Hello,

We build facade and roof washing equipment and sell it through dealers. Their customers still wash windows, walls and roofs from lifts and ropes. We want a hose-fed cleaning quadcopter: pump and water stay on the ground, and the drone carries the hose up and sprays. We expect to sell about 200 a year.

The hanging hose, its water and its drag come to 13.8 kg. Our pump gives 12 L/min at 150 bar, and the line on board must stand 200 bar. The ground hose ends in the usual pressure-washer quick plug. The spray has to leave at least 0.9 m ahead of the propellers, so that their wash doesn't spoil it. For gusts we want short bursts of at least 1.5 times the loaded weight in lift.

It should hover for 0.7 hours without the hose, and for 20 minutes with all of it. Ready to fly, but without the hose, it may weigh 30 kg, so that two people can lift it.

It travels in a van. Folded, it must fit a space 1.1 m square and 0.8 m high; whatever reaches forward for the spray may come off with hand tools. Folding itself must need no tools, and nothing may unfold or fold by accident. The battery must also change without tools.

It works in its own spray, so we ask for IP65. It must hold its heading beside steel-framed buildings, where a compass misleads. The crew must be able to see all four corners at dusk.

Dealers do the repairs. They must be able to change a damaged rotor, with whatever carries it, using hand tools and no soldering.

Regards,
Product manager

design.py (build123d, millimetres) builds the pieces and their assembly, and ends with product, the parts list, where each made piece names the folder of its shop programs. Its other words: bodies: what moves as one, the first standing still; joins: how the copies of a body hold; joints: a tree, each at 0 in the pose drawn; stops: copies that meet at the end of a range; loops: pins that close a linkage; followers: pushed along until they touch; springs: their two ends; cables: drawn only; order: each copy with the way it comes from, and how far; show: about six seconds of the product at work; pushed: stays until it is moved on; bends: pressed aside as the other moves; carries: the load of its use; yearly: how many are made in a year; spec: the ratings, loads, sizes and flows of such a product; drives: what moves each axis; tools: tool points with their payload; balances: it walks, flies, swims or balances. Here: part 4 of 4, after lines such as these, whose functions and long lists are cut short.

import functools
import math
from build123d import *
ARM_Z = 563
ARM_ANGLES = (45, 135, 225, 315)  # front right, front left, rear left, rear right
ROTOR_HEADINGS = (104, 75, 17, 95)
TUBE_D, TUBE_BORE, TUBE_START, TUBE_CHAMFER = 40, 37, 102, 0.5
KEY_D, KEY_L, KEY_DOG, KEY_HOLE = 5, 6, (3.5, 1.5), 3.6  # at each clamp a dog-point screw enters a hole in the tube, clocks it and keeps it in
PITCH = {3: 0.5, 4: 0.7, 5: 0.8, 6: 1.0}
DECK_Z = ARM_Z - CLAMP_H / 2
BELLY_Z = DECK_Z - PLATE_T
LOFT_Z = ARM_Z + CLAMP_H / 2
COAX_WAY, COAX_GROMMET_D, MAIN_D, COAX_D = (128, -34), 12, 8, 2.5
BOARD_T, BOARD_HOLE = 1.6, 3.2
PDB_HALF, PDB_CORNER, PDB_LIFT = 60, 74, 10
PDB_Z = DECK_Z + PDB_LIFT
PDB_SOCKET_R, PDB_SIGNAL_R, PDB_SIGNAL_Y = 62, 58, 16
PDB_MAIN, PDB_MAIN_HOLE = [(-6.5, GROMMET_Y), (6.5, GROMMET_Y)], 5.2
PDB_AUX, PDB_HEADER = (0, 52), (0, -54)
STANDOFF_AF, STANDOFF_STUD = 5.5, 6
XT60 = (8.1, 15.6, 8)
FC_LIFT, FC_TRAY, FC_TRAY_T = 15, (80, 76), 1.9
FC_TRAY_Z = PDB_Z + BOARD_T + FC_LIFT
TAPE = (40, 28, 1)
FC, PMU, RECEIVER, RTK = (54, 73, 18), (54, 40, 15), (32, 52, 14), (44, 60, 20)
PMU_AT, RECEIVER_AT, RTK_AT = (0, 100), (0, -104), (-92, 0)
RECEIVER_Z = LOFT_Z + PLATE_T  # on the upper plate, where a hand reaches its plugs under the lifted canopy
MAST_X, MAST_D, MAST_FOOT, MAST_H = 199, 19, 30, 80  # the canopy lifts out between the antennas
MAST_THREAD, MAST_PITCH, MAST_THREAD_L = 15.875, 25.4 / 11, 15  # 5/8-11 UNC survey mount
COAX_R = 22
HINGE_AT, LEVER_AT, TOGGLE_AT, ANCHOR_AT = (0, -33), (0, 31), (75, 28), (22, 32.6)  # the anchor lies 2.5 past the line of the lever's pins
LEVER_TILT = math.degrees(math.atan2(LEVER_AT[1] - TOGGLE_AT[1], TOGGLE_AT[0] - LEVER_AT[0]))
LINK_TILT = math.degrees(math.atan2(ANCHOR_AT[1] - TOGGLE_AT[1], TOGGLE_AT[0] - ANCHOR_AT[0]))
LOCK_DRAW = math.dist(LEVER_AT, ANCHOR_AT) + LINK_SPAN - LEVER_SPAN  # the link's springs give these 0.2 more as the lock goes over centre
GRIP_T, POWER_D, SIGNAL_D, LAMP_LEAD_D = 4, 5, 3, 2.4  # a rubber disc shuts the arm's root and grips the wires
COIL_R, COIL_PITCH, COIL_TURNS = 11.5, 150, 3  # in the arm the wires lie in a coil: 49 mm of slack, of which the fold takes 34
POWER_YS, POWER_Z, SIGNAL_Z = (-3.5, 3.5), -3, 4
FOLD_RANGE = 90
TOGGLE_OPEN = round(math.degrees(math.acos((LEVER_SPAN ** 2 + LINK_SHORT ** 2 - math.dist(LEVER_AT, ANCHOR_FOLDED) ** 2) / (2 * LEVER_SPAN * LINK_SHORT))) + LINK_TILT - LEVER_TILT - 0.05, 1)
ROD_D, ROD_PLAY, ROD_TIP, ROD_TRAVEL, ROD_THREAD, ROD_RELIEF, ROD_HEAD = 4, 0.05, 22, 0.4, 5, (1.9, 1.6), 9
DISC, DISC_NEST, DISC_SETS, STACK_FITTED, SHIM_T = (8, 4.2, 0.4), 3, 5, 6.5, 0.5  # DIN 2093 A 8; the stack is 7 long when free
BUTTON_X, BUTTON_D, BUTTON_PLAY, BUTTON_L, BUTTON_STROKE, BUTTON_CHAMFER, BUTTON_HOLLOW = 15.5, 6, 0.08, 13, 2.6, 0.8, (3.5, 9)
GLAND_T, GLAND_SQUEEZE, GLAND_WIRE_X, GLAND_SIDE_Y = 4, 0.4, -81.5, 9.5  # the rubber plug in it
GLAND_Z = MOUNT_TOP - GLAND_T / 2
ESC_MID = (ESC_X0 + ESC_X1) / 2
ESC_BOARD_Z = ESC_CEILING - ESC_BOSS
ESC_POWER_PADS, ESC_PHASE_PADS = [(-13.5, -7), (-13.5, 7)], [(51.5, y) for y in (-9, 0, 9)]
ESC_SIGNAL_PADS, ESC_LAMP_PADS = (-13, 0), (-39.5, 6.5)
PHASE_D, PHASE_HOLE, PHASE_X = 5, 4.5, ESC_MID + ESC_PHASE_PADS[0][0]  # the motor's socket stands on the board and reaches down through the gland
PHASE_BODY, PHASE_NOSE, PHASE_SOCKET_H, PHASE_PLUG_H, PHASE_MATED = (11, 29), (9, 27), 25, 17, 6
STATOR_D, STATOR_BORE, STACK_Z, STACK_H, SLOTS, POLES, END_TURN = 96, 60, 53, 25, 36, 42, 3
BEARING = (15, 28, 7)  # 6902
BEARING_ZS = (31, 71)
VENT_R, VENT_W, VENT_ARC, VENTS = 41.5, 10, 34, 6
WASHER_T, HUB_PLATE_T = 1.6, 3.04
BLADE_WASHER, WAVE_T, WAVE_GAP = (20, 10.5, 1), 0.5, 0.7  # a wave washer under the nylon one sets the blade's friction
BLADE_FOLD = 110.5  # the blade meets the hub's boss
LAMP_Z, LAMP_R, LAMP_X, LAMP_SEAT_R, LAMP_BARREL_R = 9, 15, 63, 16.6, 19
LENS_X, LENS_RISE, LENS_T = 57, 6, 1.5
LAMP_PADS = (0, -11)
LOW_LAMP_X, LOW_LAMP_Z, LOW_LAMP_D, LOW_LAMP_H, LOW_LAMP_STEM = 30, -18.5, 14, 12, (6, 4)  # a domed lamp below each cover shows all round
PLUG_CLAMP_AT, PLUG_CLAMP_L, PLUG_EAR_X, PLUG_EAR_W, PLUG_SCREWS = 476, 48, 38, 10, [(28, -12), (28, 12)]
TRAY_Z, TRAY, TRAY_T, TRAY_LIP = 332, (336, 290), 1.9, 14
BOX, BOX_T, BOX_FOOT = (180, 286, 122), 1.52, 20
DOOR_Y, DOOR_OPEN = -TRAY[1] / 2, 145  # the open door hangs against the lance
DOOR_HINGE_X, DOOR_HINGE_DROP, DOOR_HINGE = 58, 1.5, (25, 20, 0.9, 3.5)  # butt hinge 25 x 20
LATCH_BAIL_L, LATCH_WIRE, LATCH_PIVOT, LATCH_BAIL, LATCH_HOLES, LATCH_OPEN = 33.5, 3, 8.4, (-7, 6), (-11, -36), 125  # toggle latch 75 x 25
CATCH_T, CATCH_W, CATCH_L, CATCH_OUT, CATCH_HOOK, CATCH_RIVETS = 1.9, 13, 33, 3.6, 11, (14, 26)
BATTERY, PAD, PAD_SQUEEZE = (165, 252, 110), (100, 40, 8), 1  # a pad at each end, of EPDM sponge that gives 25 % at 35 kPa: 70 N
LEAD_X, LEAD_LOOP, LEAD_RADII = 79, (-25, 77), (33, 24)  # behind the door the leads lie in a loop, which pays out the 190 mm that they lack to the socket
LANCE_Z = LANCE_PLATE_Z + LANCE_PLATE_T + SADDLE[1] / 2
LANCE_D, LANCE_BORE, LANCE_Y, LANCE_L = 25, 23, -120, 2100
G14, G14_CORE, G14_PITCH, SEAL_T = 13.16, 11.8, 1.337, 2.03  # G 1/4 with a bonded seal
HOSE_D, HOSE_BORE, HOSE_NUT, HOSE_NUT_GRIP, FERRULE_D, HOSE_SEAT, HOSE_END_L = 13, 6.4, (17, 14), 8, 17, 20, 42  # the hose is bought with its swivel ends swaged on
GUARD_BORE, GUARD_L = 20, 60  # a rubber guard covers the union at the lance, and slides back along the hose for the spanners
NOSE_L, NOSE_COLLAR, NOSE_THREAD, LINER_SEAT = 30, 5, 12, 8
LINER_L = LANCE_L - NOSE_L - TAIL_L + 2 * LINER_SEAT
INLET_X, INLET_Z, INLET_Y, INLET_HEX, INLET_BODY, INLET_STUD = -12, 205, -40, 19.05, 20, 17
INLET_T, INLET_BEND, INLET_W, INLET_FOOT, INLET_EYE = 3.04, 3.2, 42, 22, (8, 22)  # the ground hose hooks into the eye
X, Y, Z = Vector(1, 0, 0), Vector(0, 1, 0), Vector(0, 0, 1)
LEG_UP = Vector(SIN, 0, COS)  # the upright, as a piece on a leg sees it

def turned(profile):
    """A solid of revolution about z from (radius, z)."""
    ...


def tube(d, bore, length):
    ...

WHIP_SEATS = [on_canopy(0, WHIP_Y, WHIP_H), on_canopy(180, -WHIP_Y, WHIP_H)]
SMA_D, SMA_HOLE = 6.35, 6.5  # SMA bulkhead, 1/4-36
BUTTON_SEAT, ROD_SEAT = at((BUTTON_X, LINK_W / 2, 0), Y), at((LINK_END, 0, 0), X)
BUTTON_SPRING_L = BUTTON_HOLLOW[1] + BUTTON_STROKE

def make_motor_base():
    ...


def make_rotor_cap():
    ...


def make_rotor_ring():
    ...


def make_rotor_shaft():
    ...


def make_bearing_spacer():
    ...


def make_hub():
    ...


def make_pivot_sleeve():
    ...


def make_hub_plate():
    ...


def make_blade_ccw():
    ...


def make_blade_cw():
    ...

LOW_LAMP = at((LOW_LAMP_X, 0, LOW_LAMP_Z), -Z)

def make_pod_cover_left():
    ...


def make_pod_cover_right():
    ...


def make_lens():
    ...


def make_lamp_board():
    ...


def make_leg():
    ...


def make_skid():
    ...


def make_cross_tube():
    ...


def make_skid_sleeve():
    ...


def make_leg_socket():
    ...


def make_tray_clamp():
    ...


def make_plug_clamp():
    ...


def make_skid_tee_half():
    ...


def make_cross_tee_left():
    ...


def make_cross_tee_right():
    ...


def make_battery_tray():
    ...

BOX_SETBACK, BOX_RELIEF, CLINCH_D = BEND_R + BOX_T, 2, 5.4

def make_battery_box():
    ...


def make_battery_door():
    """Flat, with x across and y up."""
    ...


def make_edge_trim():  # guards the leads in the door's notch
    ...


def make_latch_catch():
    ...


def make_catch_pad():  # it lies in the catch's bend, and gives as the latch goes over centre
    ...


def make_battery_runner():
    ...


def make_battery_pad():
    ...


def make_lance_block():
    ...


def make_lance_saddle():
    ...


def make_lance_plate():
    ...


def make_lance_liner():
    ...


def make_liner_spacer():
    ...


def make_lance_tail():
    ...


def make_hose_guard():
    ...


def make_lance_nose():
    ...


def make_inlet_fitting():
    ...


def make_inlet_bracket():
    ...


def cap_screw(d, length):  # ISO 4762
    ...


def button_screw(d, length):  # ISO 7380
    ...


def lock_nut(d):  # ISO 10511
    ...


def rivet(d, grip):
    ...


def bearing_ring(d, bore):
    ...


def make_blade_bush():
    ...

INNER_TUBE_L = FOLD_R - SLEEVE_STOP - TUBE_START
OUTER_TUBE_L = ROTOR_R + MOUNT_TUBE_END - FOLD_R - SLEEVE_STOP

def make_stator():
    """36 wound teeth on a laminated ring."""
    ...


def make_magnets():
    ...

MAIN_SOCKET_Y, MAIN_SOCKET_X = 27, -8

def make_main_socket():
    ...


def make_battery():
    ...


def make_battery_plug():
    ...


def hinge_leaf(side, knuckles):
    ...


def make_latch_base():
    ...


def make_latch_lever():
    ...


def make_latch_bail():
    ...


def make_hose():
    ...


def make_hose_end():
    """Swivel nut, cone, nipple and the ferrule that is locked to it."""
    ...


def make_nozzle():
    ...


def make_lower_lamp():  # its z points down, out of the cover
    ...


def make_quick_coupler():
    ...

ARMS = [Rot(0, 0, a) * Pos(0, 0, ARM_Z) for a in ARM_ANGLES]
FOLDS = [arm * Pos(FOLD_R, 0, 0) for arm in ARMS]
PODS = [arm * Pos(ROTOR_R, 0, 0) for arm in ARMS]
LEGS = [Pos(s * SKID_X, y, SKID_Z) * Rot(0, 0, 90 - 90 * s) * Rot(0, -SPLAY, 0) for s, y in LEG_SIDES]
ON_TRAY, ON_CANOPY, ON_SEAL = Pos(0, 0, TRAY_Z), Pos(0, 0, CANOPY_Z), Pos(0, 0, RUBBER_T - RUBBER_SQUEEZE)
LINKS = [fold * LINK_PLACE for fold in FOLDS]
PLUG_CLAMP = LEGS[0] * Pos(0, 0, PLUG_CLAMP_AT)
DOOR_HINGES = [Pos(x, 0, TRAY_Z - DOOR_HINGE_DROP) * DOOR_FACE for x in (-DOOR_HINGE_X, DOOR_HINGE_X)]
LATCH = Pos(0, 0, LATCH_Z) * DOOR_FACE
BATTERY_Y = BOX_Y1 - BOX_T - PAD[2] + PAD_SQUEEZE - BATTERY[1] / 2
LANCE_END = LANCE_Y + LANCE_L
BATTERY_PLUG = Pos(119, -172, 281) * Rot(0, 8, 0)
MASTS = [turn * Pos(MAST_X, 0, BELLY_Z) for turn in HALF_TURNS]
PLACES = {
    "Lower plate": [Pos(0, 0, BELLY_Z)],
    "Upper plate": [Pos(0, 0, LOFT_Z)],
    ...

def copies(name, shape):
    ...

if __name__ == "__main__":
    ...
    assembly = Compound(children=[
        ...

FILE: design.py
        *copies("Pod cover left", make_pod_cover_left()),  # Pod cover left
        *copies("Pod cover right", make_pod_cover_right()),  # Pod cover right
        *copies("Cover screw", cap_screw(3, 6)),  # Cover screw
        *copies("Lens", make_lens()),  # Lens
        *copies("Lamp board", make_lamp_board()),  # Lamp board
        *copies("Lower lamp", make_lower_lamp()),  # Lower lamp
        *copies("Motor base", make_motor_base()),  # Motor base
        *copies("Motor screw", cap_screw(4, 18)),  # Motor screw
        *copies("Stator", make_stator()),  # Stator
        *copies("Bearing outer ring", bearing_ring(BEARING[1], 19.6)),  # Bearing outer ring
        *copies("Bearing inner ring", bearing_ring(19.2, BEARING[0])),  # Bearing inner ring
        *copies("Bearing spacer", make_bearing_spacer()),  # Bearing spacer
        *copies("Rotor shaft", make_rotor_shaft()),  # Rotor shaft
        *copies("Shaft washer", tube(18, 6.4, WASHER_T)),  # Shaft washer
        *copies("Shaft screw", button_screw(6, 12)),  # Shaft screw
        *copies("Rotor cap", make_rotor_cap()),  # Rotor cap
        *copies("Rotor ring", make_rotor_ring()),  # Rotor ring
        *copies("Magnets", make_magnets()),  # Magnets
        *copies("Hub", make_hub()),  # Hub
        *copies("Hub plate", make_hub_plate()),  # Hub plate
        *copies("Hub screw", button_screw(4, 35)),  # Hub screw
        *copies("Pivot screw", button_screw(6, 30)),  # Pivot screw
        *copies("Pivot sleeve", make_pivot_sleeve()),  # Pivot sleeve
        *copies("Wave washer", tube(*BLADE_WASHER[:2], WAVE_T)),  # Wave washer
        *copies("Blade washer", tube(*BLADE_WASHER)),  # Blade washer
        *copies("Blade bush", make_blade_bush()),  # Blade bush
        *copies("Blade CCW", make_blade_ccw()),  # Blade CCW
        *copies("Blade CW", make_blade_cw()),  # Blade CW
        *copies("Leg socket", make_leg_socket()),  # Leg socket
        *copies("Socket screw", button_screw(4, 10)),  # Socket screw
        *copies("Socket pinch screw", cap_screw(4, 12)),  # Socket pinch screw
        *copies("Leg", make_leg()),  # Leg
        *copies("Skid", make_skid()),  # Skid
        *copies("Skid sleeve", make_skid_sleeve()),  # Skid sleeve
        *copies("Skid tee half", make_skid_tee_half()),  # Skid tee half
        *copies("Skid tee screw", cap_screw(3, 16)),  # Skid tee screw
        *copies("Skid tee nut", lock_nut(3)),  # Skid tee nut
        *copies("Cross tube", make_cross_tube()),  # Cross tube
        *copies("Cross tee left", make_cross_tee_left()),  # Cross tee left
        *copies("Cross tee right", make_cross_tee_right()),  # Cross tee right
        *copies("Cross tee screw", cap_screw(3, 16)),  # Cross tee screw
        *copies("Cross tee nut", lock_nut(3)),  # Cross tee nut
        *copies("Leg bolt", cap_screw(3, 40)),  # Leg bolt
        *copies("Leg bolt nut", lock_nut(3)),  # Leg bolt nut
        *copies("Skid bolt", cap_screw(3, 40)),  # Skid bolt
        *copies("Skid bolt nut", lock_nut(3)),  # Skid bolt nut
        *copies("Tray clamp", make_tray_clamp()),  # Tray clamp
        *copies("Tray pinch screw", cap_screw(4, 12)),  # Tray pinch screw
        *copies("Plug clamp", make_plug_clamp()),  # Plug clamp
        *copies("Main socket", make_main_socket()),  # Main socket
        *copies("Plug clamp screw", button_screw(4, 16)),  # Plug clamp screw
        *copies("Battery tray", make_battery_tray()),  # Battery tray
        *copies("Tray screw", button_screw(5, 12)),  # Tray screw
        *copies("Battery box", make_battery_box()),  # Battery box
        *copies("Box nut", turned([(2, -0.9), (CLINCH_D / 2, -0.9), (CLINCH_D / 2, 0), (3.95, 0), (3.95, 2), (2, 2)])),  # Box nut
        *copies("Box screw", button_screw(4, 6)),  # Box screw
        *copies("Battery door", make_battery_door()),  # Battery door
        *copies("Hinge fixed leaf", hinge_leaf(-1, (-1, 1))),  # Hinge fixed leaf
        *copies("Hinge moving leaf", hinge_leaf(1, (0,))),  # Hinge moving leaf
        *copies("Edge trim", make_edge_trim()),  # Edge trim
        *copies("Tray rivet", rivet(2, DOOR_HINGE[2] + TRAY_T)),  # Tray rivet
        *copies("Door rivet", rivet(2, DOOR_HINGE[2] + BOX_T)),  # Door rivet
        *copies("Latch base", make_latch_base()),  # Latch base
        *copies("Latch lever", make_latch_lever()),  # Latch lever
        *copies("Latch bail", make_latch_bail()),  # Latch bail
        *copies("Latch rivet", rivet(4, 1.2 + BOX_T)),  # Latch rivet
        *copies("Latch catch", make_latch_catch()),  # Latch catch
        *copies("Catch pad", make_catch_pad()),  # Catch pad
        *copies("Catch rivet", rivet(3, CATCH_T + BOX_T)),  # Catch rivet
        *copies("Battery runner", make_battery_runner()),  # Battery runner
        *copies("Runner screw", button_screw(3, 6)),  # Runner screw
        *copies("Battery pad", make_battery_pad()),  # Battery pad
        *copies("Battery", make_battery()),  # Battery
        *copies("Battery plug", make_battery_plug()),  # Battery plug
        *copies("Lance block", make_lance_block()),  # Lance block
        *copies("Lance plate", make_lance_plate()),  # Lance plate
        *copies("Block screw", button_screw(4, 12)),  # Block screw
        *copies("Block pinch screw", button_screw(4, 30)),  # Block pinch screw
        *copies("Lance saddle", make_lance_saddle()),  # Lance saddle
        *copies("Saddle screw", button_screw(4, 10)),  # Saddle screw
        *copies("Saddle pinch screw", cap_screw(4, 22)),  # Saddle pinch screw
        *copies("Lance tube", tube(LANCE_D, LANCE_BORE, LANCE_L)),  # Lance tube
        *copies("Lance liner", make_lance_liner()),  # Lance liner
        *copies("Liner spacer", make_liner_spacer()),  # Liner spacer
        *copies("Lance tail", make_lance_tail()),  # Lance tail
        *copies("Lance nose", make_lance_nose()),  # Lance nose
        *copies("Nozzle", make_nozzle()),  # Nozzle
        *copies("Bonded seal", tube(20.57, 13.74, SEAL_T)),  # Bonded seal
        *copies("Inlet bracket", make_inlet_bracket()),  # Inlet bracket
        *copies("Inlet screw", button_screw(4, 12)),  # Inlet screw
        *copies("Inlet nut", lock_nut(4)),  # Inlet nut
        *copies("Inlet fitting", make_inlet_fitting()),  # Inlet fitting
        *copies("Quick coupler", make_quick_coupler()),  # Quick coupler
        *copies("Hose", make_hose()),  # Hose
        *copies("Hose end", make_hose_end()),  # Hose end
        *copies("Hose guard", make_hose_guard()),  # Hose guard
    ])


# ================================================================ the product
def every(name):
    return [f"{name}-{k + 1}" for k in range(len(PLACES[name]))]


def share(name, k, parts=4):
    """The copies that belong to the k-th arm, leg or blade."""
    count = len(PLACES[name]) // parts
    return every(name)[k * count:(k + 1) * count]


def shares(names, k):
    return [copy for name in names for copy in share(name, k)]


def blades(k):
    return share("Blade CW" if k % 2 else "Blade CCW", k // 2, 2)


def place_of(copy):
    name, _, number = copy.rpartition("-")
    return PLACES[name][int(number) - 1]


def point(place, p=(0, 0, 0)):
    return [round(v, 3) for v in (place * Pos(Vector(p))).position]


def way_of(place, way):
    return [round(v, 5) + 0.0 for v in (place * Pos(Vector(way).normalized())).position - place.position]


def put(names, way=Z, travel=40):
    """Steps for copies that come from that side of their own piece; those that come the same way share a step."""
    steps = {}
    for copy in every(names) if isinstance(names, str) else names:
        steps.setdefault(tuple(way_of(place_of(copy), way)), []).append(copy)
    return [{"put": group, "from": list(side), "travel": travel} for side, group in steps.items()]


def first(*names):
    return [{"put": list(names)}]


def group(name, steps, side, travel):
    return [{"group": name, "steps": steps}, {"put": ["@" + name], "from": list(side), "travel": travel}]


def arm_steps(k):
    n, pod = k + 1, PODS[k]
    own = lambda name: share(name, k)
    bearing = lambda i, way: put([own("Bearing outer ring")[i], own("Bearing inner ring")[i]], way, 25)
    bell = [*first(*own("Rotor cap")), *put(own("Rotor shaft"), Z, 70), *put(own("Rotor ring"), -Z), *put(own("Magnets"), -Z)]
    motor = [*first(*own("Motor base")), *bearing(1, Z), *put(own("Bearing spacer"), -Z, 60), *bearing(0, -Z), *put(own("Stator")), *group(f"bell {n}", bell, Z, 60),
             *put(own("Shaft washer")), *put(own("Shaft screw"))]
    # The board gets its socket and the arm's leads on the bench. The leads go plugs first through wire way and arm; nothing is soldered after that.
    board = [*first(*own("Controller board")), *put(own("Motor socket"))]
    controller = [*first(*own("Controller housing")), *put(own("Heat pad"), -Z), *group(f"controller board {n}", board, -Z, 40), *put(own("Board screw")), *put(own("Controller gasket"), -Z), *put(own("Wire gland"), -Z)]
    light = [*first(*own("Lens")), *put(own("Lamp board"), -Z)]
    lamp = [*first(*own("Pod cover left")), *group(f"light {n}", light, way_of(pod, -Y), 50), *put(own("Lower lamp"))]
    plug = {"put": own("Motor plug"), "path": [[0, 0, -PHASE_MATED - 2], [40 * v for v in way_of(pod, X)], [0, 0, -50]]}
    pod_steps = [*first(*own("Motor mount")), *group(f"controller {n}", controller, Z, 30), *put(own("Controller screw")), *group(f"motor {n}", motor, Z, 30), *put(own("Motor screw")), plug,
                 *group(f"lamp {n}", lamp, way_of(pod, Y), 80), *put(own("Cover screw")[:1]), *put(own("Pod cover right"), -Y, 80), *put(own("Cover screw")[1:])]
    rod = [*first(*own("Link rod")), *put(own("Rod lock nut"), -Z), *put(own("Rod nut"), -Z), *put(own("Disc springs"), -Z)]
    link = [*first(*own("Lock link")), *group(f"rod {n}", rod, way_of(LINKS[k], X), 20), *put(own("Button spring")), *put(own("Lock button")), *put(own("Keeper pin"), Z, 15)]
    outer = [*first(*own("Outer sleeve")), *group(f"link {n}", link, Z, 40), *put(own("Link dowel"))]
    arm = [*first(*own("Inner sleeve")), *group(f"outer sleeve {n}", outer, way_of(pod, X), 20), *put(own("Fold pin")[:1]), *put(own("Pin clip")[:1], -X, 15),
           {**put(own("Lock lever"))[0], "aside": {own("Lock button")[0]: [BUTTON_STROKE * v for v in way_of(pod, -Y)]}}, *put(own("Fold pin")[1:]), *put(own("Pin clip")[1:], -X, 15),
           *put(own("Inner arm tube"), -Z, 70), *put(own("Inner key screw")), *put(own("Inner sleeve screw")), *put(own("Outer arm tube"), Z, 70), *put(own("Outer key screw")), *put(own("Outer sleeve screw")),
           *group(f"pod {n}", pod_steps, way_of(pod, X), 110), *put(own("Mount key screw")), *put(own("Mount screw")), *put(own("Cable grip"), -Z), *put(own("Arm collar"), -Z, 90)]
    return [*group(f"arm {n}", arm, way_of(pod, X), 100), *put(own("Root key screw"))]


def propeller_steps(k):
    own = lambda name: share(name, k)
    bushed = [step for copy, bush in zip(blades(k), own("Blade bush")) for step in group(f"bushed {copy}", [*first(copy), *put([bush])], Z, 40)]
    steps = [*first(*own("Hub")), *put(own("Pivot sleeve")), *put(own("Wave washer")), *put(own("Blade washer")), *bushed, *put(own("Hub plate")), *put(own("Pivot screw"))]
    return [*group(f"propeller {k + 1}", steps, Z, 20), *put(own("Hub screw"))]


def gear_steps():
    steps = []
    for k in range(4):
        leg = [*first(f"Leg-{k + 1}"), *put(share("Tray clamp", k), Z, 230), *put(share("Tray pinch screw", k))]
        if k == 0:
            leg += [*put("Plug clamp", Z, 90), *put("Main socket", Y), *put("Plug clamp screw")]
        steps += [*group(f"leg {k + 1}", leg, way_of(LEGS[k], -Z), 40), *put(share("Socket pinch screw", k))]
    for k in range(2):
        cross = [*first(f"Cross tube-{k + 1}"), *[step for copy in share("Lance block", k, 2) for step in put([copy], Z * math.copysign(1, way_of(place_of(copy), Z)[0] * point(place_of(copy))[0]), 200)]]
        steps += group(f"cross tube {k + 1}", cross, -Z, 60)
    steps += [*put("Cross tee left"), *put("Cross tee right"), *put("Leg bolt", Z, 45), *put("Leg bolt nut", Z, 12), *put("Cross tee screw", Z, 45), *put("Cross tee nut", Z, 12),
              *put("Skid", Y), *put("Skid tee half"), *put("Skid bolt", Z, 45), *put("Skid bolt nut"), *put("Skid tee screw"), *put("Skid tee nut"), *put("Skid sleeve", Z, 160)]
    return steps


def lance_steps():
    lance = [*first("Lance liner-1"), *put("Liner spacer", Z, LINER_L), *put("Lance tail", -Z), *put("Lance nose"), *put("Lance tube", -Z, LANCE_L + 50), *put(["Bonded seal-1"]), *put("Nozzle"),
             *put(["Lance saddle-2"], Z, 280), *put(["Lance saddle-1"], Z, 170)]  # the lance lines its saddles up before they are screwed down
    plate = [*first("Lance plate-1"), *put("Inlet bracket", -Z), *put("Inlet screw"), *put("Inlet nut"), *group("lance", lance, Z, 40), *put("Saddle screw"), *put("Saddle pinch screw"),
             *group("inlet", [*first("Inlet fitting-1"), *put(["Bonded seal-3"])], -Y, 40), *put(["Bonded seal-2"]), *put("Quick coupler")]
    return [{"group": "lance plate", "steps": plate}, {"put": ["@lance plate"], "path": [[0, 0, 1], [0, 45.3, 0], [0, 0, 70]]}, *put("Block screw"), *put("Block pinch screw"),
            *group("hose", [*first("Hose-1", *every("Hose end")), *put("Hose guard", -Z, GUARD_L)], -Y, 40)]


def box_steps():
    door = [*first("Battery door-1"), *put(["Latch base-1", "Latch lever-1", "Latch bail-1"]), *put("Latch rivet"), *put(["Battery pad-2"]), *put("Edge trim", X)]
    shell = [*first("Battery box-1"), *put("Box nut", Z, 10), *put(["Battery pad-1"], Z, 20), *put(every("Battery runner")[2:], Z, 20), *put(every("Runner screw")[4:])]
    box = [*first("Battery tray-1"), *put(every("Battery runner")[:2]), *put(every("Runner screw")[:4]), *group("box shell", shell, Z, 20), *put("Box screw"), {"put": ["Battery-1"], "from": [0, -1, 0], "travel": 300},
           {"group": "door", "steps": door}, {"put": ["@door"], "from": [0, -1, 0], "travel": 40}, *group("catch", [*first("Latch catch-1"), *put("Catch pad")], -Y, 45), *put("Catch rivet"),
           *[{"put": [f"Hinge fixed leaf-{k}", f"Hinge moving leaf-{k}"], "from": [0, -1, 0], "travel": 20} for k in (1, 2)], *put("Tray rivet"), *put("Door rivet")]
    return [{"group": "battery box", "steps": box}, {"put": ["@battery box"], "path": [[0, 0, -8], [0, -350, 0]]}, *put("Tray screw", Z, 15), *put("Battery plug", -Y)]


def centre_steps():
    board = [*first("Distribution board-1"), *put("Arm socket")]
    clamps = [step for k in range(4) for step in group(f"root clamp {k + 1}", [*first(*share("Root clamp", k)), *put(share("Root dowel", k), Z, 15)], Z, 40)]
    return [*first("Lower plate-1"), *put("Grommet"), *put("Coax grommet"), *put("Leg socket", -LEG_UP), *put("Socket screw"), *clamps, *put("Canopy post"), *put("Root screw"),
            *put("Antenna bracket", -Z), *put("Bracket screw"), *put("Bracket nut"), *put("Canopy gasket"), *put("Board standoff"), *put("Standoff screw"), *group("board", board, Z, 60),
            *put("Tray standoff"), *put("Controller tray"), *put("Controller tray screw"), *put(every("Mounting pad")[:3]), *put(["Flight controller-1", "Power module-1", "RTK unit-1"])]


def top_steps():
    canopy = [*first("Canopy-1"), *put("Whip washer"), *put("Whip antenna"), *put("Whip nut", Z, 12)]
    return [*put("Arm plug"), *put("Upper plate"), *put("Top screw"), *put("Root pinch screw"), *put(["Mounting pad-4"]), *put("Receiver"), *put("Antenna post"), *put("Post screw"),
            *[{"put": [f"Antenna base-{k}", f"Antenna dome-{k}"], "from": [0, 0, 1], "travel": 30} for k in (1, 2)], *group("canopy", canopy, Z, 160), *put("Canopy washer"), *put("Canopy screw")]


AL, AL7, SHEET, NYLON, INOX = "aluminium 6061-T6", "aluminium 7075-T6", "aluminium 5052-H32", "PA6-GF30", "stainless steel 304"
BLACK, BLACK_PLASTIC, ORANGE = "#1b1b1d anodised", "#202022 plastic", "#ff5a14 plastic"
MADE = {  # material, finish
    "Lower plate": (AL7, BLACK), "Upper plate": (AL7, BLACK), "Root clamp": (AL, BLACK), "Arm collar": ("foam", "black rubber"), "Canopy": ("ASA", "#f6f6f2 plastic"),
    "Canopy gasket": ("foam", "black rubber"), "Canopy post": (AL, BLACK), "Distribution board": ("FR4", "black plastic"), "Controller tray": (AL, BLACK), "Mounting pad": ("foam", "grey plastic"),
    "Antenna bracket": (AL7, "aluminium"), "Antenna post": (AL, "aluminium"),
    "Inner sleeve": (AL, BLACK), "Outer sleeve": (AL, BLACK), "Lock lever": (AL7, BLACK), "Lock link": (AL, BLACK), "Fold pin": ("stainless steel 420", "stainless steel"),
    "Link rod": ("stainless steel 303", "stainless steel"), "Lock button": ("stainless steel 303", "blackened steel"), "Button spring": (INOX, "stainless steel"),
    "Motor mount": (AL, BLACK), "Controller housing": (AL, BLACK), "Controller gasket": ("rubber EPDM", "black rubber"), "Controller board": ("FR4", "black plastic"), "Heat pad": ("silicone", "grey plastic"),
    "Wire gland": ("rubber EPDM", "black rubber"), "Cable grip": ("rubber EPDM", "black rubber"),
    "Pod cover left": ("ASA", ORANGE), "Pod cover right": ("ASA", ORANGE), "Lens": ("PC", "clear"), "Lamp board": ("FR4", "white plastic"),
    "Motor base": (AL, BLACK), "Bearing spacer": ("stainless steel 303", "stainless steel"), "Rotor shaft": ("stainless steel 420", "stainless steel"), "Rotor cap": (AL, BLACK),
    "Rotor ring": ("mild steel S235", "zinc steel"), "Hub": (AL7, BLACK), "Hub plate": (AL7, BLACK), "Pivot sleeve": ("stainless steel 420", "stainless steel"),
    "Blade CCW": (NYLON, "#39434d plastic"), "Blade CW": (NYLON, "#39434d plastic"),
    "Leg socket": (AL, BLACK), "Leg": (AL, BLACK), "Skid": (AL, BLACK), "Cross tube": (AL, BLACK), "Skid sleeve": ("foam", "#34363a plastic"),
    "Skid tee half": (NYLON, BLACK_PLASTIC), "Cross tee left": (NYLON, BLACK_PLASTIC), "Cross tee right": (NYLON, BLACK_PLASTIC), "Tray clamp": (AL, BLACK), "Plug clamp": (AL, BLACK),
    "Battery tray": (SHEET, BLACK),
    "Battery box": (SHEET, BLACK), "Battery door": (SHEET, BLACK), "Latch catch": (INOX, "stainless steel"), "Catch pad": ("rubber EPDM", "black rubber"), "Battery pad": ("foam", "black rubber"),
    "Battery runner": ("acetal (POM)", BLACK_PLASTIC),
    "Lance block": (AL, BLACK), "Lance plate": (AL7, BLACK), "Lance saddle": (AL, BLACK), "Lance liner": (INOX, "stainless steel"), "Liner spacer": ("foam", "black rubber"), "Lance tail": (INOX, "stainless steel"),
    "Lance nose": (INOX, "stainless steel"), "Inlet bracket": (INOX, "stainless steel"), "Inlet fitting": ("brass C360", "brass"), "Hose guard": ("rubber EPDM", "#3a3d42 plastic"),
}
STANDARD = {  # each screw that ends in tapped metal goes in with thread locker; the bearings are sealed (2RS)
    "ISO7380 M3x6": ["Canopy screw", "Standoff screw", "Controller tray screw", "Board screw", "Runner screw"],
    "ISO7380 M4x6": ["Box screw"], "ISO7380 M4x10": ["Root screw", "Top screw", "Socket screw", "Saddle screw"], "ISO7380 M4x12": ["Bracket screw", "Block screw", "Inlet screw"],
    "ISO7380 M4x16": ["Plug clamp screw"], "ISO7380 M4x20": ["Inner sleeve screw", "Outer sleeve screw"], "ISO7380 M4x30": ["Block pinch screw"], "ISO7380 M4x35": ["Hub screw"],
    "ISO7380 M5x12": ["Tray screw"], "ISO7380 M6x12": ["Post screw", "Shaft screw"], "ISO7380 M6x30": ["Pivot screw"],
    "ISO4762 M3x6": ["Cover screw"], "ISO4762 M3x16": ["Skid tee screw", "Cross tee screw"], "ISO4762 M3x18": ["Controller screw"], "ISO4762 M3x40": ["Leg bolt", "Skid bolt"],
    "ISO4762 M4x12": ["Socket pinch screw", "Tray pinch screw"], "ISO4762 M4x14": ["Mount screw"], "ISO4762 M4x18": ["Motor screw"], "ISO4762 M4x22": ["Saddle pinch screw"], "ISO4762 M4x35": ["Root pinch screw"],
    "ISO10511 M3": ["Skid tee nut", "Cross tee nut", "Leg bolt nut", "Skid bolt nut"], "ISO10511 M4": ["Bracket nut", "Inlet nut"], "ISO4032 M5": ["Rod nut"], "ISO4035 M5": ["Rod lock nut"], "CLINCH M4": ["Box nut"],
    "ISO2338 4x14": ["Link dowel"], "ISO2338 4x8": ["Root dowel"], "DIN6799 4": ["Pin clip"],
    "DIN137 M10": ["Wave washer"], "BEARING 6902": ["Bearing outer ring", "Bearing inner ring"],
    "RIVET 2x2.8": ["Tray rivet"], "RIVET 2x2.42": ["Door rivet"], "RIVET 4x2.72": ["Latch rivet"], "RIVET 3x3.42": ["Catch rivet"],
}


def bought(what, material, finish, grams, **more):
    return {"bought": what, "material": material, "finish": finish, "grams": grams, **more}


def thread(male, d, pitch, start, end):
    return {"male": male, "d": d, "pitch": pitch, "from": list(start), "to": list(end)}


def carbon(d, bore, length, more=""):
    return bought(f"roll-wrapped carbon fibre tube {d} x {bore} x {length}{more}", "carbon fibre", "#3a3d42 plastic", round(math.pi / 4 * (d * d - bore * bore) * length * 0.00155))


OUTRUNNER = "frameless outrunner motor set 9625, 36 slots, 42 poles, 88 rpm/V, 58.8 V, 60 A steady in forced air, 120 A peak, 3000 W, windings cast in resin"
GNSS = "GNSS survey antenna, mushroom, 100 mm, 5/8-11 mount, TNC, IP67"
DRILLED = f", ends chamfered, two holes {KEY_HOLE}"
HOSE = "pressure washer hose assembly DN6, compact wire braid, least bend radius 45 mm, 2 x G 1/4 swivel with swaged interlock ferrules, 540 mm, 250 bar"
HINGE = "butt hinge 25 x 20 x 0.9, stainless, 2 screws a leaf, 1.5 kg a pair"
TOGGLE = "toggle latch 75 x 25, wire bail, stainless, 750 N"
UNITS = {
    "Inner arm tube": carbon(TUBE_D, TUBE_BORE, INNER_TUBE_L, DRILLED), "Outer arm tube": carbon(TUBE_D, TUBE_BORE, OUTER_TUBE_L, DRILLED), "Lance tube": carbon(LANCE_D, LANCE_BORE, LANCE_L),
    "Stator": bought(OUTRUNNER, "electrical steel and copper", "copper", 730), "Magnets": bought(OUTRUNNER, "neodymium", "nickel", 118),
    "Lower lamp": bought("domed LED marker lamp 14 mm, 12 V, 0.5 W, sealed, with stem and lead", "PC", "clear", 6),
    "Battery": bought("lithium battery pack 14S, 51.8 V, 46 Ah, 138 A steady (3C), 230 A for 10 s (5C), with BMS protection, fuse and thermistor, sealed to IP65, with gas relief valve", "lithium pouch cells", "#25272b plastic", 8380),
    "Battery plug": bought("anti-spark battery plug, two poles, 80 V, 150 A steady, 250 A for 10 s, sealed when mated", "PA6", BLACK_PLASTIC, 45),
    "Main socket": bought("anti-spark battery socket with mounting foot, two poles, 80 V, 150 A steady, 250 A for 10 s, sealed when mated", "PA6", BLACK_PLASTIC, 45, threads=[thread(False, 4, 0.7, (x, PLUG_EAR_W / 2, z), (x, PLUG_EAR_W / 2 + 8, z)) for x, z in PLUG_SCREWS]),
    "Arm socket": bought("XT60 board socket, 60 A", "PA6", "#f0b010 plastic", 4), "Arm plug": bought("XT60 plug with right-angle hood, 60 A", "PA6", "#f0b010 plastic", 6),
    "Motor socket": bought("three-pole motor socket for boards, keyed, sealed, 80 V, 60 A steady, 120 A peak", "PA6", "#f0b010 plastic", 14),
    "Motor plug": bought("three-pole motor plug with right-angle hood, keyed, latching, sealed, 80 V, 60 A steady, 120 A peak", "PA6", "#f0b010 plastic", 12),
    "Flight controller": bought("flight controller module with IMU and barometer, 5 V 5 W", AL, BLACK, 90),
    "Power module": bought("power module, 60 V in, 5 V 3 A and 12 V 2 A out, fused", AL, BLACK, 45),
    "Receiver": bought("radio receiver and data link module 2.4 GHz, 5 V 2 W", "ABS", BLACK_PLASTIC, 30),
    "RTK unit": bought("dual-antenna RTK receiver module, 5 V 2 W", AL, BLACK, 70),
    "Antenna base": bought(GNSS, "ASA", BLACK_PLASTIC, 90, threads=[thread(False, MAST_THREAD, round(MAST_PITCH, 3), (0, 0, 0), (0, 0, MAST_THREAD_L + 1))]),
    "Antenna dome": bought(GNSS, "ASA", "#f4f6f8 plastic", 60),
    "Whip antenna": bought("whip antenna 2.4 GHz with knuckle and SMA bulkhead", "ABS", BLACK_PLASTIC, 18, threads=[thread(True, SMA_D, 0.706, (0, 0, 0), (0, 0, -8))]),
    "Canopy washer": bought("EPDM sealing washer M3, 3 x 6 x 0.8", "rubber EPDM", "black rubber", 0.02, flexible=True),
    "Whip washer": bought("EPDM sealing washer for SMA, 6.35 x 11 x 0.8", "rubber EPDM", "black rubber", 0.06, flexible=True),

    "Whip nut": bought("SMA bulkhead nut 1/4-36", "brass", "brass", 0.5, threads=[thread(False, SMA_D, 0.706, (0, 0, 0), (0, 0, 2))]),
    "Grommet": bought("rubber grommet, blind, for a 30 mm hole, 30 x 24, 2 mm panel", "rubber EPDM", "black rubber", 4.6, flexible=True),
    "Coax grommet": bought("rubber grommet, blind, for a 12 mm hole, 12 x 8, 2 mm panel", "rubber EPDM", "black rubber", 0.9, flexible=True),
    "Board standoff": bought("hexagon standoff M3 x 10, female-female, 5.5 across flats, brass", "brass", "brass", 1.76, threads=[thread(False, 3, 0.5, (0, 0, z), (0, 0, PDB_LIFT / 2)) for z in (0, PDB_LIFT)]),
    "Tray standoff": bought("male-female hexagon standoff M3 x 15 + 6, 5.5 across flats, brass", "brass", "brass", 3.34,
                            threads=[thread(True, 3, 0.5, (0, 0, -0.75), (0, 0, -STANDOFF_STUD)), thread(False, 3, 0.5, (0, 0, FC_LIFT), (0, 0, FC_LIFT - STANDOFF_STUD))]),
    "Disc springs": bought("stack of 15 disc springs DIN 2093 A, 8 x 4.2 x 0.4, stainless, 5 nests of 3, free 7, 440 N at 6.5, on a 0.5 shim", "stainless spring steel 301", "stainless steel", 1.9),
    **{f"{place} key screw": bought("set screw with dog point M5 x 6, ISO 4028, stainless", INOX, "blackened steel", 0.6, threads=[thread(True, KEY_D, PITCH[KEY_D], (0, 0, 0), (0, 0, KEY_DOG[1] - KEY_L))])
       for place in ("Root", "Inner", "Outer", "Mount")},
    "Keeper pin": bought("slotted spring pin ISO 8752 2 x 8, heavy duty, stainless", "stainless spring steel 301", "stainless steel", 0.12),
    "Shaft washer": bought("large or penny washer ISO7093 M6, 18 x 1.6, stainless", INOX, "stainless steel", 2.8),
    "Blade bush": bought("flanged composite bush 10 x 12 x 17, flange 18", "mild steel strip with sintered bronze and PTFE lining", "tin-plated steel", 5.56),
    "Blade washer": bought("plastic washer M10, 10.5 x 20 x 1, thin, nylon", "pa66", "white nylon", 0.26),
    "Hinge fixed leaf": bought(HINGE, INOX, "stainless steel", 2.7), "Hinge moving leaf": bought(HINGE, INOX, "stainless steel", 2.0),
    "Latch base": bought(TOGGLE, INOX, "stainless steel", 8.9), "Latch lever": bought(TOGGLE, INOX, "stainless steel", 12.1), "Latch bail": bought(TOGGLE, INOX, "stainless steel", 5.7),
    "Nozzle": bought("pressure washer fan nozzle 15 degrees, 1.2 mm, G 1/4, with guard, 250 bar", INOX, ORANGE, 35, threads=[thread(True, G14, G14_PITCH, (0, 0, 0), (0, 0, -12))]),
    "Bonded seal": bought("bonded seal G 1/4, 13.74 x 20.57 x 2.03, stainless and nitrile, 400 bar", INOX, "stainless steel", 2.1),
    "Quick coupler": bought("self-locking pressure washer quick coupler, G 1/4 female, 250 bar", "brass", "brass", 85, threads=[thread(False, G14, G14_PITCH, (0, 0, 0), (0, 0, 14))]),
    "Hose": bought(HOSE, "rubber EPDM", "#ffd400 plastic", 70),
    "Hose end": bought(HOSE, "brass", "brass", 45, threads=[thread(False, G14, G14_PITCH, (0, 0, 0), (0, 0, HOSE_NUT_GRIP + 2))]),
    "Edge trim": bought("self-adhesive rubber edge trim, U section, for 1.5 mm sheet, 75 long", "rubber EPDM", "black rubber", 0.8, flexible=True),
}
PIECES = {name: {"folder": name.lower().replace(" ", "_"), "material": material, "finish": finish} for name, (material, finish) in MADE.items()}
PIECES.update({name: {"bought": size} for size, names in STANDARD.items() for name in names})
for name in PIECES:
    if PIECES[name].get("bought", "").startswith(("ISO", "DIN", "RIVET", "CLINCH")):
        PIECES[name].update(material=INOX, finish="stainless steel")
PIECES["Runner screw"]["finish"] = "blackened steel"
PIECES.update(UNITS)

ARM_PARTS = ["Outer sleeve", "Link dowel", "Outer sleeve screw", "Outer key screw", "Outer arm tube", "Motor mount", "Mount screw", "Mount key screw", "Controller housing", "Controller gasket", "Controller screw", "Controller board",
             "Heat pad", "Motor socket", "Motor plug", "Wire gland", "Board screw", "Pod cover left", "Pod cover right", "Cover screw", "Lens", "Lamp board", "Lower lamp", "Motor base", "Motor screw", "Stator", "Bearing outer ring"]
ROTOR_PARTS = ["Rotor cap", "Rotor shaft", "Rotor ring", "Magnets", "Bearing inner ring", "Bearing spacer", "Shaft washer", "Shaft screw", "Hub", "Hub plate", "Hub screw", "Pivot screw", "Pivot sleeve",
               "Wave washer", "Blade washer"]
BODIES = {"frame": ["Lower plate-1"], "door": ["Battery door-1", "Edge trim-1", "Latch base-1", "Battery pad-2", *every("Hinge moving leaf"), *every("Door rivet"), *every("Latch rivet")],
          "latch lever": ["Latch lever-1"], "latch bail": ["Latch bail-1"], "battery plug": ["Battery plug-1"]}
JOINS, JOINTS, LOOPS, STOPS, SPRINGS, DRIVES, CABLES = [], [], [], [], [], [], []


def hinge(name, on, moves, place, p, axis, **more):
    JOINTS.append({"name": name, "type": "hinge", "on": on, "moves": moves, "at": point(place, p), "axis": way_of(place, axis), **more})


def slide(name, on, moves, place, axis, **more):
    JOINTS.append({"name": name, "type": "slide", "on": on, "moves": moves, "at": point(place), "axis": way_of(place, axis), **more})


def spring(copy, foot, head, length):
    SPRINGS.append({"copy": copy, "from": [foot, point(place_of(copy))], "to": [head, point(place_of(copy), (0, 0, length))]})


def cable(d, colour, *marks):
    """marks: body, place, point and direction in that place."""
    CABLES.append({"d": d, "finish": colour, "through": [[body, point(place, p), way_of(place, way)] for body, place, p, way in marks]})


def coil(fold, limb, phase):
    """A wire's slack between an arm's root and its pod."""
    marks = []
    for quarter in range(-2 * COIL_TURNS, 2 * COIL_TURNS + 1):
        turn = math.radians(phase + 90 * quarter)
        out, on = Vector(0, math.cos(turn), math.sin(turn)), Vector(0, -math.sin(turn), math.cos(turn))
        if quarter:
            marks.append((limb if quarter > 0 else "frame", fold, X * quarter * COIL_PITCH / 4 + out * COIL_R, X * COIL_PITCH + on * math.tau * COIL_R))
    return marks


def stowed(k):
    """Rotor k turned across its arm, with both blades laid inboard."""
    n = k + 1
    return {f"rotor {n}": (90 + ARM_ANGLES[k] - ROTOR_HEADINGS[k] + 180) % 360 - 180, f"blade {n}a": 80, f"blade {n}b": -80}


def unlocked(k):
    """The button of lock k held in, and its springs squeezed as at dead centre."""
    return {f"button {k + 1}": BUTTON_STROKE, f"strut {k + 1}": LOCK_DRAW}


# Supply rails:
#   51.8 V (58.8 V full), 138 A steady and 230 A for 10 s: battery, through its own BMS and fuse > anti-spark plug and socket (the isolator) > 6 AWG pair > distribution board.
#   The phases carry 50 A in hover and 115 A at peak torque. Each controller reads them by a shunt and its bridge by a thermistor, and cuts back at 120 A or 110 C.
#   12 V 0.3 A and 3.3 V 0.1 A: made on each controller board for its gate drivers and its processor. The lamp board (two-core lead) hangs on the 12 V behind 22 ohms and a resettable fuse, and feeds the lower lamp.
#   5 V 3 A: power module, fed from the distribution board > flight controller > receiver and RTK unit > their antennas (coax).
#   Throttle: flight controller > eight-core lead, which brings back current and voltage > distribution board > three-core lead in each arm > controller board. There is no stop button: the motors are disarmed by radio.
RED, DARK = "#e03030 plastic", "black rubber"
for k in range(4):
    n, arm, fold, pod = k + 1, ARMS[k], FOLDS[k], PODS[k]
    own = lambda name: share(name, k)[0]
    limb = f"arm {n}"
    BODIES[limb] = shares(ARM_PARTS, k)
    BODIES[f"lever {n}"] = [own("Lock lever")]
    BODIES[f"rod {n}"] = [*shares(["Link rod", "Rod nut", "Rod lock nut"], k), share("Fold pin", k)[2], share("Pin clip", k)[2]]
    BODIES[f"link {n}"] = shares(["Lock link", "Keeper pin", "Disc springs", "Button spring"], k)
    BODIES[f"button {n}"] = [own("Lock button")]
    BODIES[f"rotor {n}"] = shares(ROTOR_PARTS, k)
    hinge(f"fold {n}", "frame", limb, fold, (HINGE_AT[0], 0, HINGE_AT[1]), Y, range=[0, FOLD_RANGE], after=stowed(k) | unlocked(k), holds_by=[own("Lock lever"), own("Outer sleeve")])
    hinge(f"lever {n}", "frame", f"lever {n}", fold, (LEVER_AT[0], 0, LEVER_AT[1]), -Y)
    hinge(f"toggle {n}", f"lever {n}", f"rod {n}", fold, (TOGGLE_AT[0], 0, TOGGLE_AT[1]), -Y, range=[0, TOGGLE_OPEN], after=stowed(k) | unlocked(k), holds_by=[own("Lock button"), own("Lock lever")])
    slide(f"strut {n}", f"rod {n}", f"link {n}", LINKS[k] * ROD_SEAT, Z, range=[-ROD_TRAVEL, ROD_TRAVEL], after={f"button {n}": BUTTON_STROKE, f"toggle {n}": 10})
    slide(f"button {n}", f"link {n}", f"button {n}", LINKS[k] * BUTTON_SEAT, -Z, range=[0, BUTTON_STROKE])
    spring(own("Disc springs"), f"link {n}", f"rod {n}", SHIM_T + STACK_FITTED)
    spring(own("Button spring"), f"link {n}", f"button {n}", BUTTON_SPRING_L)
    LOOPS.append({"between": [f"link {n}", limb], "at": point(fold, (ANCHOR_AT[0], 0, ANCHOR_AT[1])), "axis": way_of(fold, Y)})
    STOPS += [{"joint": f"fold {n}", "at": end, "between": [own("Outer sleeve"), own("Inner sleeve")]} for end in (0, FOLD_RANGE)]
    hinge(f"rotor {n}", limb, f"rotor {n}", pod, (0, 0, BEARING_ZS[1]), Z)
    DRIVES.append({"joint": f"rotor {n}", "by": [own("Stator"), own("Magnets")], "rated": 6.5, "peak": 12.5, "speed": 3520 * 6})  # 60 and 115 A at 0.109 N m/A, and the motor's own speed; with its propeller, 3000 W give 3100 rpm and 177 N
    for i, (letter, copy) in enumerate(zip("ab", blades(k))):
        bush = share("Blade bush", k)[i]
        BODIES[f"blade {n}{letter}"] = [copy, bush]
        JOINS.append([bush, copy, "press"])
        hinge(f"blade {n}{letter}", f"rotor {n}", f"blade {n}{letter}", place_of(copy), (0, 0, 0), Z, range=[-BLADE_FOLD, BLADE_FOLD], holds_by=[share("Blade washer", k)[i], copy])
    JOINS += [[own("Root clamp"), own("Inner arm tube"), "clamp"], *[[dowel, own("Root clamp"), "press"] for dowel in share("Root dowel", k)], [own("Inner sleeve"), own("Inner arm tube"), "clamp"],
              [own("Outer sleeve"), own("Outer arm tube"), "clamp"], [own("Motor mount"), own("Outer arm tube"), "clamp"], [own("Arm collar"), own("Inner arm tube"), "press"],
              [own("Cable grip"), own("Inner arm tube"), "press"], *[[pin, own("Lock link"), "press"] for pin in share("Keeper pin", k)],
              [own("Link dowel"), own("Outer sleeve"), "press"], [share("Fold pin", k)[2], own("Link rod"), "press"], *[[clip, pin, "snap"] for clip, pin in zip(share("Pin clip", k), share("Fold pin", k))],
              [own("Stator"), own("Motor base"), "glue"], [own("Magnets"), own("Rotor ring"), "glue"], [own("Rotor ring"), own("Rotor cap"), "glue"], [own("Rotor shaft"), own("Rotor cap"), "press"],
              *[[ring, own("Motor base"), "press"] for ring in share("Bearing outer ring", k)], [own("Heat pad"), own("Controller housing"), "glue"], [own("Lamp board"), own("Lens"), "glue"], [own("Lens"), own("Pod cover left"), "glue"], [own("Lower lamp"), own("Pod cover left"), "glue"], [own("Controller gasket"), own("Controller housing"), "glue"],
              *[[own("Wire gland"), own(held), "press"] for held in ("Motor socket", "Motor mount")], [own("Motor socket"), own("Controller board"), "solder"],
              [own("Arm socket"), "Distribution board-1", "solder"], [own("Canopy gasket"), "Lower plate-1", "glue"],
              [own("Arm plug"), own("Arm socket"), "press"], [own("Motor plug"), own("Motor socket"), "press"],  # held by their sprung contacts, and pulled by hand
              [own("Leg socket"), own("Leg"), "clamp"], [own("Tray clamp"), own("Leg"), "clamp"], [own("Skid sleeve"), f"Skid-{k // 2 + 1}", "press"],
              *[[half, own("Leg"), "clamp"] for half in share("Skid tee half", k)],
              *[[own(half), held, "clamp"] for half in ("Cross tee left", "Cross tee right") for held in (own("Leg"), f"Cross tube-{k % 2 + 1}")],
              *[[bolt, own(held), "glue"] for name, held in (("Shaft screw", "Rotor shaft"), ("Hub screw", "Rotor cap")) for bolt in share(name, k)],
              [own("Lance block"), f"Cross tube-{k // 2 + 1}", "clamp"], [own("Box nut"), "Battery box-1", "press"]]
    board_z, pad_z = PDB_Z + BOARD_T - ARM_Z, ESC_BOARD_Z - BOARD_T
    for y, colour, phase in zip(POWER_YS, (RED, DARK), (30, 150)):
        cable(POWER_D, colour, ("frame", arm, (PDB_SOCKET_R + XT60[0] / 2 + 1, y, board_z + 14), X), ("frame", arm, (TUBE_START + GRIP_T / 2, y, POWER_Z), X), *coil(fold, limb, phase),
              (limb, pod, (-120, y, POWER_Z), X), (limb, pod, (-102, y, POWER_Z), X), (limb, pod, (GLAND_WIRE_X, y, GLAND_Z), Z), (limb, pod, (-97, 1.6 * y, 33.5), -X),
              (limb, pod, (ESC_MID + ESC_POWER_PADS[0][0], 2 * y, pad_z - 2.5), -X))
    cable(SIGNAL_D, "grey plastic", ("frame", arm, (PDB_SIGNAL_R, PDB_SIGNAL_Y, board_z + 1), Z), ("frame", arm, (TUBE_START - 24, 7, 5), (1, -0.4, 0)), ("frame", arm, (TUBE_START + GRIP_T / 2, 0, SIGNAL_Z), X),
          *coil(fold, limb, 270), (limb, pod, (-120, 3, SIGNAL_Z), X), (limb, pod, (-98, GLAND_SIDE_Y, SIGNAL_Z), X), (limb, pod, (GLAND_WIRE_X, GLAND_SIDE_Y, GLAND_Z), Z),
          (limb, pod, (-92, GLAND_SIDE_Y, 28), -X), (limb, pod, (ESC_MID + ESC_SIGNAL_PADS[0] + 11, 0, 28), -X), (limb, pod, (ESC_MID + ESC_SIGNAL_PADS[0], 0, pad_z), Z))
    hood_z = pad_z - PHASE_SOCKET_H + PHASE_MATED - PHASE_PLUG_H + PHASE_D
    for (_, y), colour in zip(ESC_PHASE_PADS, ("#2050c0 plastic", "#e8c020 plastic", "#e07020 plastic")):  # along the mount's open trough, round its end and up through the base's front vent
        reach = math.sqrt(VENT_R ** 2 - y * y)
        cable(PHASE_D, colour, (limb, pod, (PHASE_X + PHASE_BODY[0] / 2, y, hood_z), X), (limb, pod, (reach - 18, y, hood_z), X), (limb, pod, (reach, y, hood_z + 18), Z), (limb, pod, (reach, y, STACK_Z - END_TURN), Z))
    cable(LAMP_LEAD_D, "white plastic", (limb, pod, (ESC_MID + ESC_LAMP_PADS[0], -ESC_LAMP_PADS[1], pad_z), -Z), (limb, pod, (-152, -8, 28), X), (limb, pod, (-91, -GLAND_SIDE_Y, 30), X),
          (limb, pod, (GLAND_WIRE_X, -GLAND_SIDE_Y, GLAND_Z), -Z), (limb, pod, (GLAND_WIRE_X, -GLAND_SIDE_Y, 6), -Z),
          (limb, pod, (-71, -8, -4), X), (limb, pod, (30, 0, -3), X), (limb, pod, (LENS_X - BOARD_T, LAMP_PADS[0], LAMP_Z + LAMP_PADS[1]), X))
    cable(LAMP_LEAD_D, "white plastic", (limb, pod * LOW_LAMP, (0, 0, -LOW_LAMP_STEM[1]), -Z), (limb, pod, (LENS_X - BOARD_T, 8, LAMP_Z - 7), X))

WORLD = Pos(0, 0, 0)
for (x, y), z in zip(PDB_MAIN, (-6.5, 6.5)):
    cable(MAIN_D, DARK, ("frame", PLUG_CLAMP, (MAIN_SOCKET_X, MAIN_SOCKET_Y, z), -X), ("frame", WORLD, (70, y - 3, 472 + z), -X), ("frame", WORLD, (x, y, BELLY_Z - 8), Z), ("frame", WORLD, (x, y, PDB_Z), Z))
for r, side, colour in zip(LEAD_RADII, (-1, 1), (RED, "#303034 plastic")):
    (x, z), y = LEAD_LOOP, BATTERY_Y - BATTERY[1] / 2 - 6
    loop = [((LEAD_X - 24, y, z + r), -X), ((x, y, z + r), -X), ((x - r, y, z), -Z), ((x, y, z - r), X), ((LEAD_X - 24, y, z - r), X), ((LEAD_X, y - 24, z - r), -Y),
            ((LEAD_X + 20 + 6 * side, -184, z - r - 24), (0.5, -0.1, -1))]
    cable(MAIN_D, colour, *[("frame", ON_TRAY, p, way) for p, way in loop], ("battery plug", BATTERY_PLUG, (5 * side, 0, 0), -Z))
for turn, side in zip(MASTS, (1, -1)):  # down the post, through a drip loop and the lower plate, so that the canopy lifts off without them
    x, y = COAX_WAY[0] - MAST_X, COAX_WAY[1]
    run = [("frame", WORLD, (114, -30, DECK_Z + 26), (-1, 0.4, 0.4)), ("frame", WORLD, (76, -10, LOFT_Z - 12), (-1, 0, 0.8)), ("frame", WORLD, (40, -10, FC_TRAY_Z + 32), -X), ("frame", WORLD, (-40, -10, FC_TRAY_Z + 32), -X),
           ("frame", WORLD, (-72, -10, LOFT_Z - 8), (-0.6, 0, -1))] if side > 0 else [("frame", WORLD, (-112, 22, DECK_Z + 36), (1, -0.8, 0))]
    cable(COAX_D, "#5a4038 plastic", ("frame", turn, (-COAX_R, 0, MAST_H), -Z), ("frame", turn, (-COAX_R - 6, y + 4, 0), -Z), ("frame", turn, (x + 18, y, -19), -X), ("frame", turn, (x, y, -3), Z),
          ("frame", turn, (x, y, 8), Z), *run, ("frame", WORLD, (RTK_AT[0] + 8 * side, -10 * side, DECK_Z + TAPE[2] + RTK[2]), -Z))
RECEIVER_TOP = RECEIVER_Z + TAPE[2] + RECEIVER[2]
for seat, side in zip(WHIP_SEATS, (1, -1)):  # each whip's lead lies in a loop on the upper plate, and lets the canopy rise 250
    loop = [((116, -36), Y), ((116, 40), Y), ((101, 55), -X * side), ((86, 40), -Y), ((86, -60), -Y), ((RECEIVER[1] / 2, RECEIVER_AT[1]), -X * side)]
    cable(1.8, DARK, ("frame", ON_CANOPY * seat, (0, 0, -8), -Z), *[("frame", WORLD, (side * x, y, RECEIVER_TOP - RECEIVER[2] / 2), way) for (x, y), way in loop])
FC_MID = FC_TRAY_Z + FC_TRAY_T + TAPE[2] + 8
for x, colour in ((-2.5, RED), (2.5, DARK)):
    cable(2.4, colour, ("frame", WORLD, (x, PDB_AUX[1], PDB_Z + BOARD_T), Z), ("frame", WORLD, (x, 67, PDB_Z + 17), Y), ("frame", WORLD, (x, 84, DECK_Z + TAPE[2] + PMU[2]), -Z))
    cable(1.8, colour, ("frame", WORLD, (x + 14, PMU_AT[1] - 10, DECK_Z + TAPE[2] + PMU[2]), (0, -0.3, 1)), ("frame", WORLD, (x + 14, FC[1] / 2, FC_MID), -Y))
for offset, colour in ((6, RED), (10, DARK), (14, "grey plastic")):  # 5 V, return and data
    cable(1.8, colour, ("frame", WORLD, (RTK_AT[0] + 10, offset, DECK_Z + TAPE[2] + RTK[2]), (0.3, 0, 1)), ("frame", WORLD, (-FC[0] / 2, offset, FC_MID), X))
    cable(1.8, colour, ("frame", WORLD, (offset, RECEIVER_AT[1] + RECEIVER[0] / 2, RECEIVER_TOP - RECEIVER[2] / 2), Y), ("frame", WORLD, (offset, -FC[1] / 2, FC_MID), Y))
cable(4, "grey plastic", ("frame", WORLD, (*PDB_HEADER, PDB_Z + BOARD_T + 1), Z), ("frame", WORLD, (0, -FC[1] / 2, FC_MID), Y))

hinge("latch", "door", "latch lever", LATCH, (0, 0, LATCH_PIVOT), Y, range=[0, LATCH_OPEN], holds_by=["Latch bail-1", "Catch pad-1"])
hinge("bail", "latch lever", "latch bail", LATCH, (LATCH_BAIL[0], 0, LATCH_BAIL[1]), -Y, range=[0, LATCH_OPEN], holds_by="hand")
JOINTS.append({"name": "battery lead", "type": "ball", "on": "frame", "moves": "battery plug", "at": point(BATTERY_PLUG), "axis": way_of(BATTERY_PLUG, Z), "slack": True})
hinge("door", "frame", "door", DOOR_HINGES[0], (0, 0, DOOR_HINGE[3] / 2), -Y, range=[0, DOOR_OPEN], after={"latch": LATCH_OPEN, "bail": LATCH_OPEN}, holds_by=["Latch bail-1", "Latch catch-1"])
JOINS += [*[[ring, "Lower plate-1", "snap"] for ring in every("Grommet") + every("Coax grommet")], ["Catch pad-1", "Latch catch-1", "glue"], ["Edge trim-1", "Battery door-1", "glue"],
          *[[spacer, "Lance liner-1", "press"] for spacer in every("Liner spacer")], ["Plug clamp-1", "Leg-1", "clamp"], *[[saddle, "Lance tube-1", "clamp"] for saddle in every("Lance saddle")],
          *[[pad, held, "glue"] for pad, base, box in zip(every("Mounting pad"), ["Controller tray-1", "Lower plate-1", "Lower plate-1", "Upper plate-1"], ["Flight controller-1", "Power module-1", "RTK unit-1", "Receiver-1"]) for held in (base, box)],
          *[[pad, base, "glue"] for pad, base in zip(every("Battery pad"), ["Battery box-1", "Battery door-1"])],
          *[["Battery-1", runner, "rests"] for runner in every("Battery runner")[:2]],
          *[[end, "Lance liner-1", "weld"] for end in ("Lance tail-1", "Lance nose-1")],  # TIG, all round
          *[[end, "Lance tube-1", "glue"] for end in ("Lance tail-1", "Lance nose-1")],
          *[[end, "Hose-1", "crimp"] for end in every("Hose end")],  # swaged by the hose's maker
          ["Hose guard-1", "Lance tail-1", "press"]]

SPIN = {f"rotor {k + 1}": (-1) ** k * 1440 for k in range(4)}
STOW = {joint: angle + SPIN.get(joint, 0) for k in range(4) for joint, angle in stowed(k).items()}
UNLOCK = {joint: value for k in range(4) for joint, value in unlocked(k).items()}
BUTTONS_IN, LIFTED, FOLDED = ({f"{joint} {k + 1}": value for k in range(4)} for joint, value in (("button", BUTTON_STROKE), ("toggle", (LINK_TILT - LEVER_TILT) / 3), ("toggle", TOGGLE_OPEN)))
product = {
    "name": "Cleaning spray quadcopter drone",
    "yearly": 200,
    "pieces": PIECES,
    "bodies": BODIES,
    "joins": JOINS,
    "joints": JOINTS,
    "loops": LOOPS,
    "stops": STOPS,
    "springs": SPRINGS,
    "followers": [{"joint": "bail", "between": ["Latch bail-1", "Battery door-1"], "pushed": True}],
    "bends": [["Catch pad-1", "Latch bail-1"]],
    "drives": DRIVES,
    "cables": CABLES,
    "balances": True,
    "tools": [{"on": "Inlet bracket-1", "at": [INLET_X, INLET_Y, INLET_Z - INLET_EYE[1]], "payload_kg": 13.8}],
    "order": [*centre_steps(), *gear_steps(), *[step for k in range(4) for step in arm_steps(k)], *top_steps(), *lance_steps(), *box_steps(), *[step for k in range(4) for step in propeller_steps(k)]],
    "show": [{"move": SPIN, "light": True, "seconds": 3.5, "steady": True}, {"move": STOW, "seconds": 1}, {"move": BUTTONS_IN, "seconds": 0.2},
             {"move": UNLOCK | LIFTED, "seconds": 0.2}, {"move": UNLOCK | FOLDED, "seconds": 1.5}],
    "carries": [{"on": ["Inlet bracket-1"], "newtons": 135}],
    "spec": {"grams": 28600, "volts": 51.8, "watts": 3650, "run_hours": 0.65, "ip": 65,
             "loads": [{"in": "Lance liner-1", "bar": 200}, {"on": "Motor base-1", "newtons": 177, "way": [0, 0, 1]}],
             "flows": [{"of": "water", "bar": 200, "in": [INLET_X, INLET_Y + 24, INLET_Z], "out": [0, LANCE_END + NOSE_COLLAR + 8, LANCE_Z], "bore": 4}]},
}
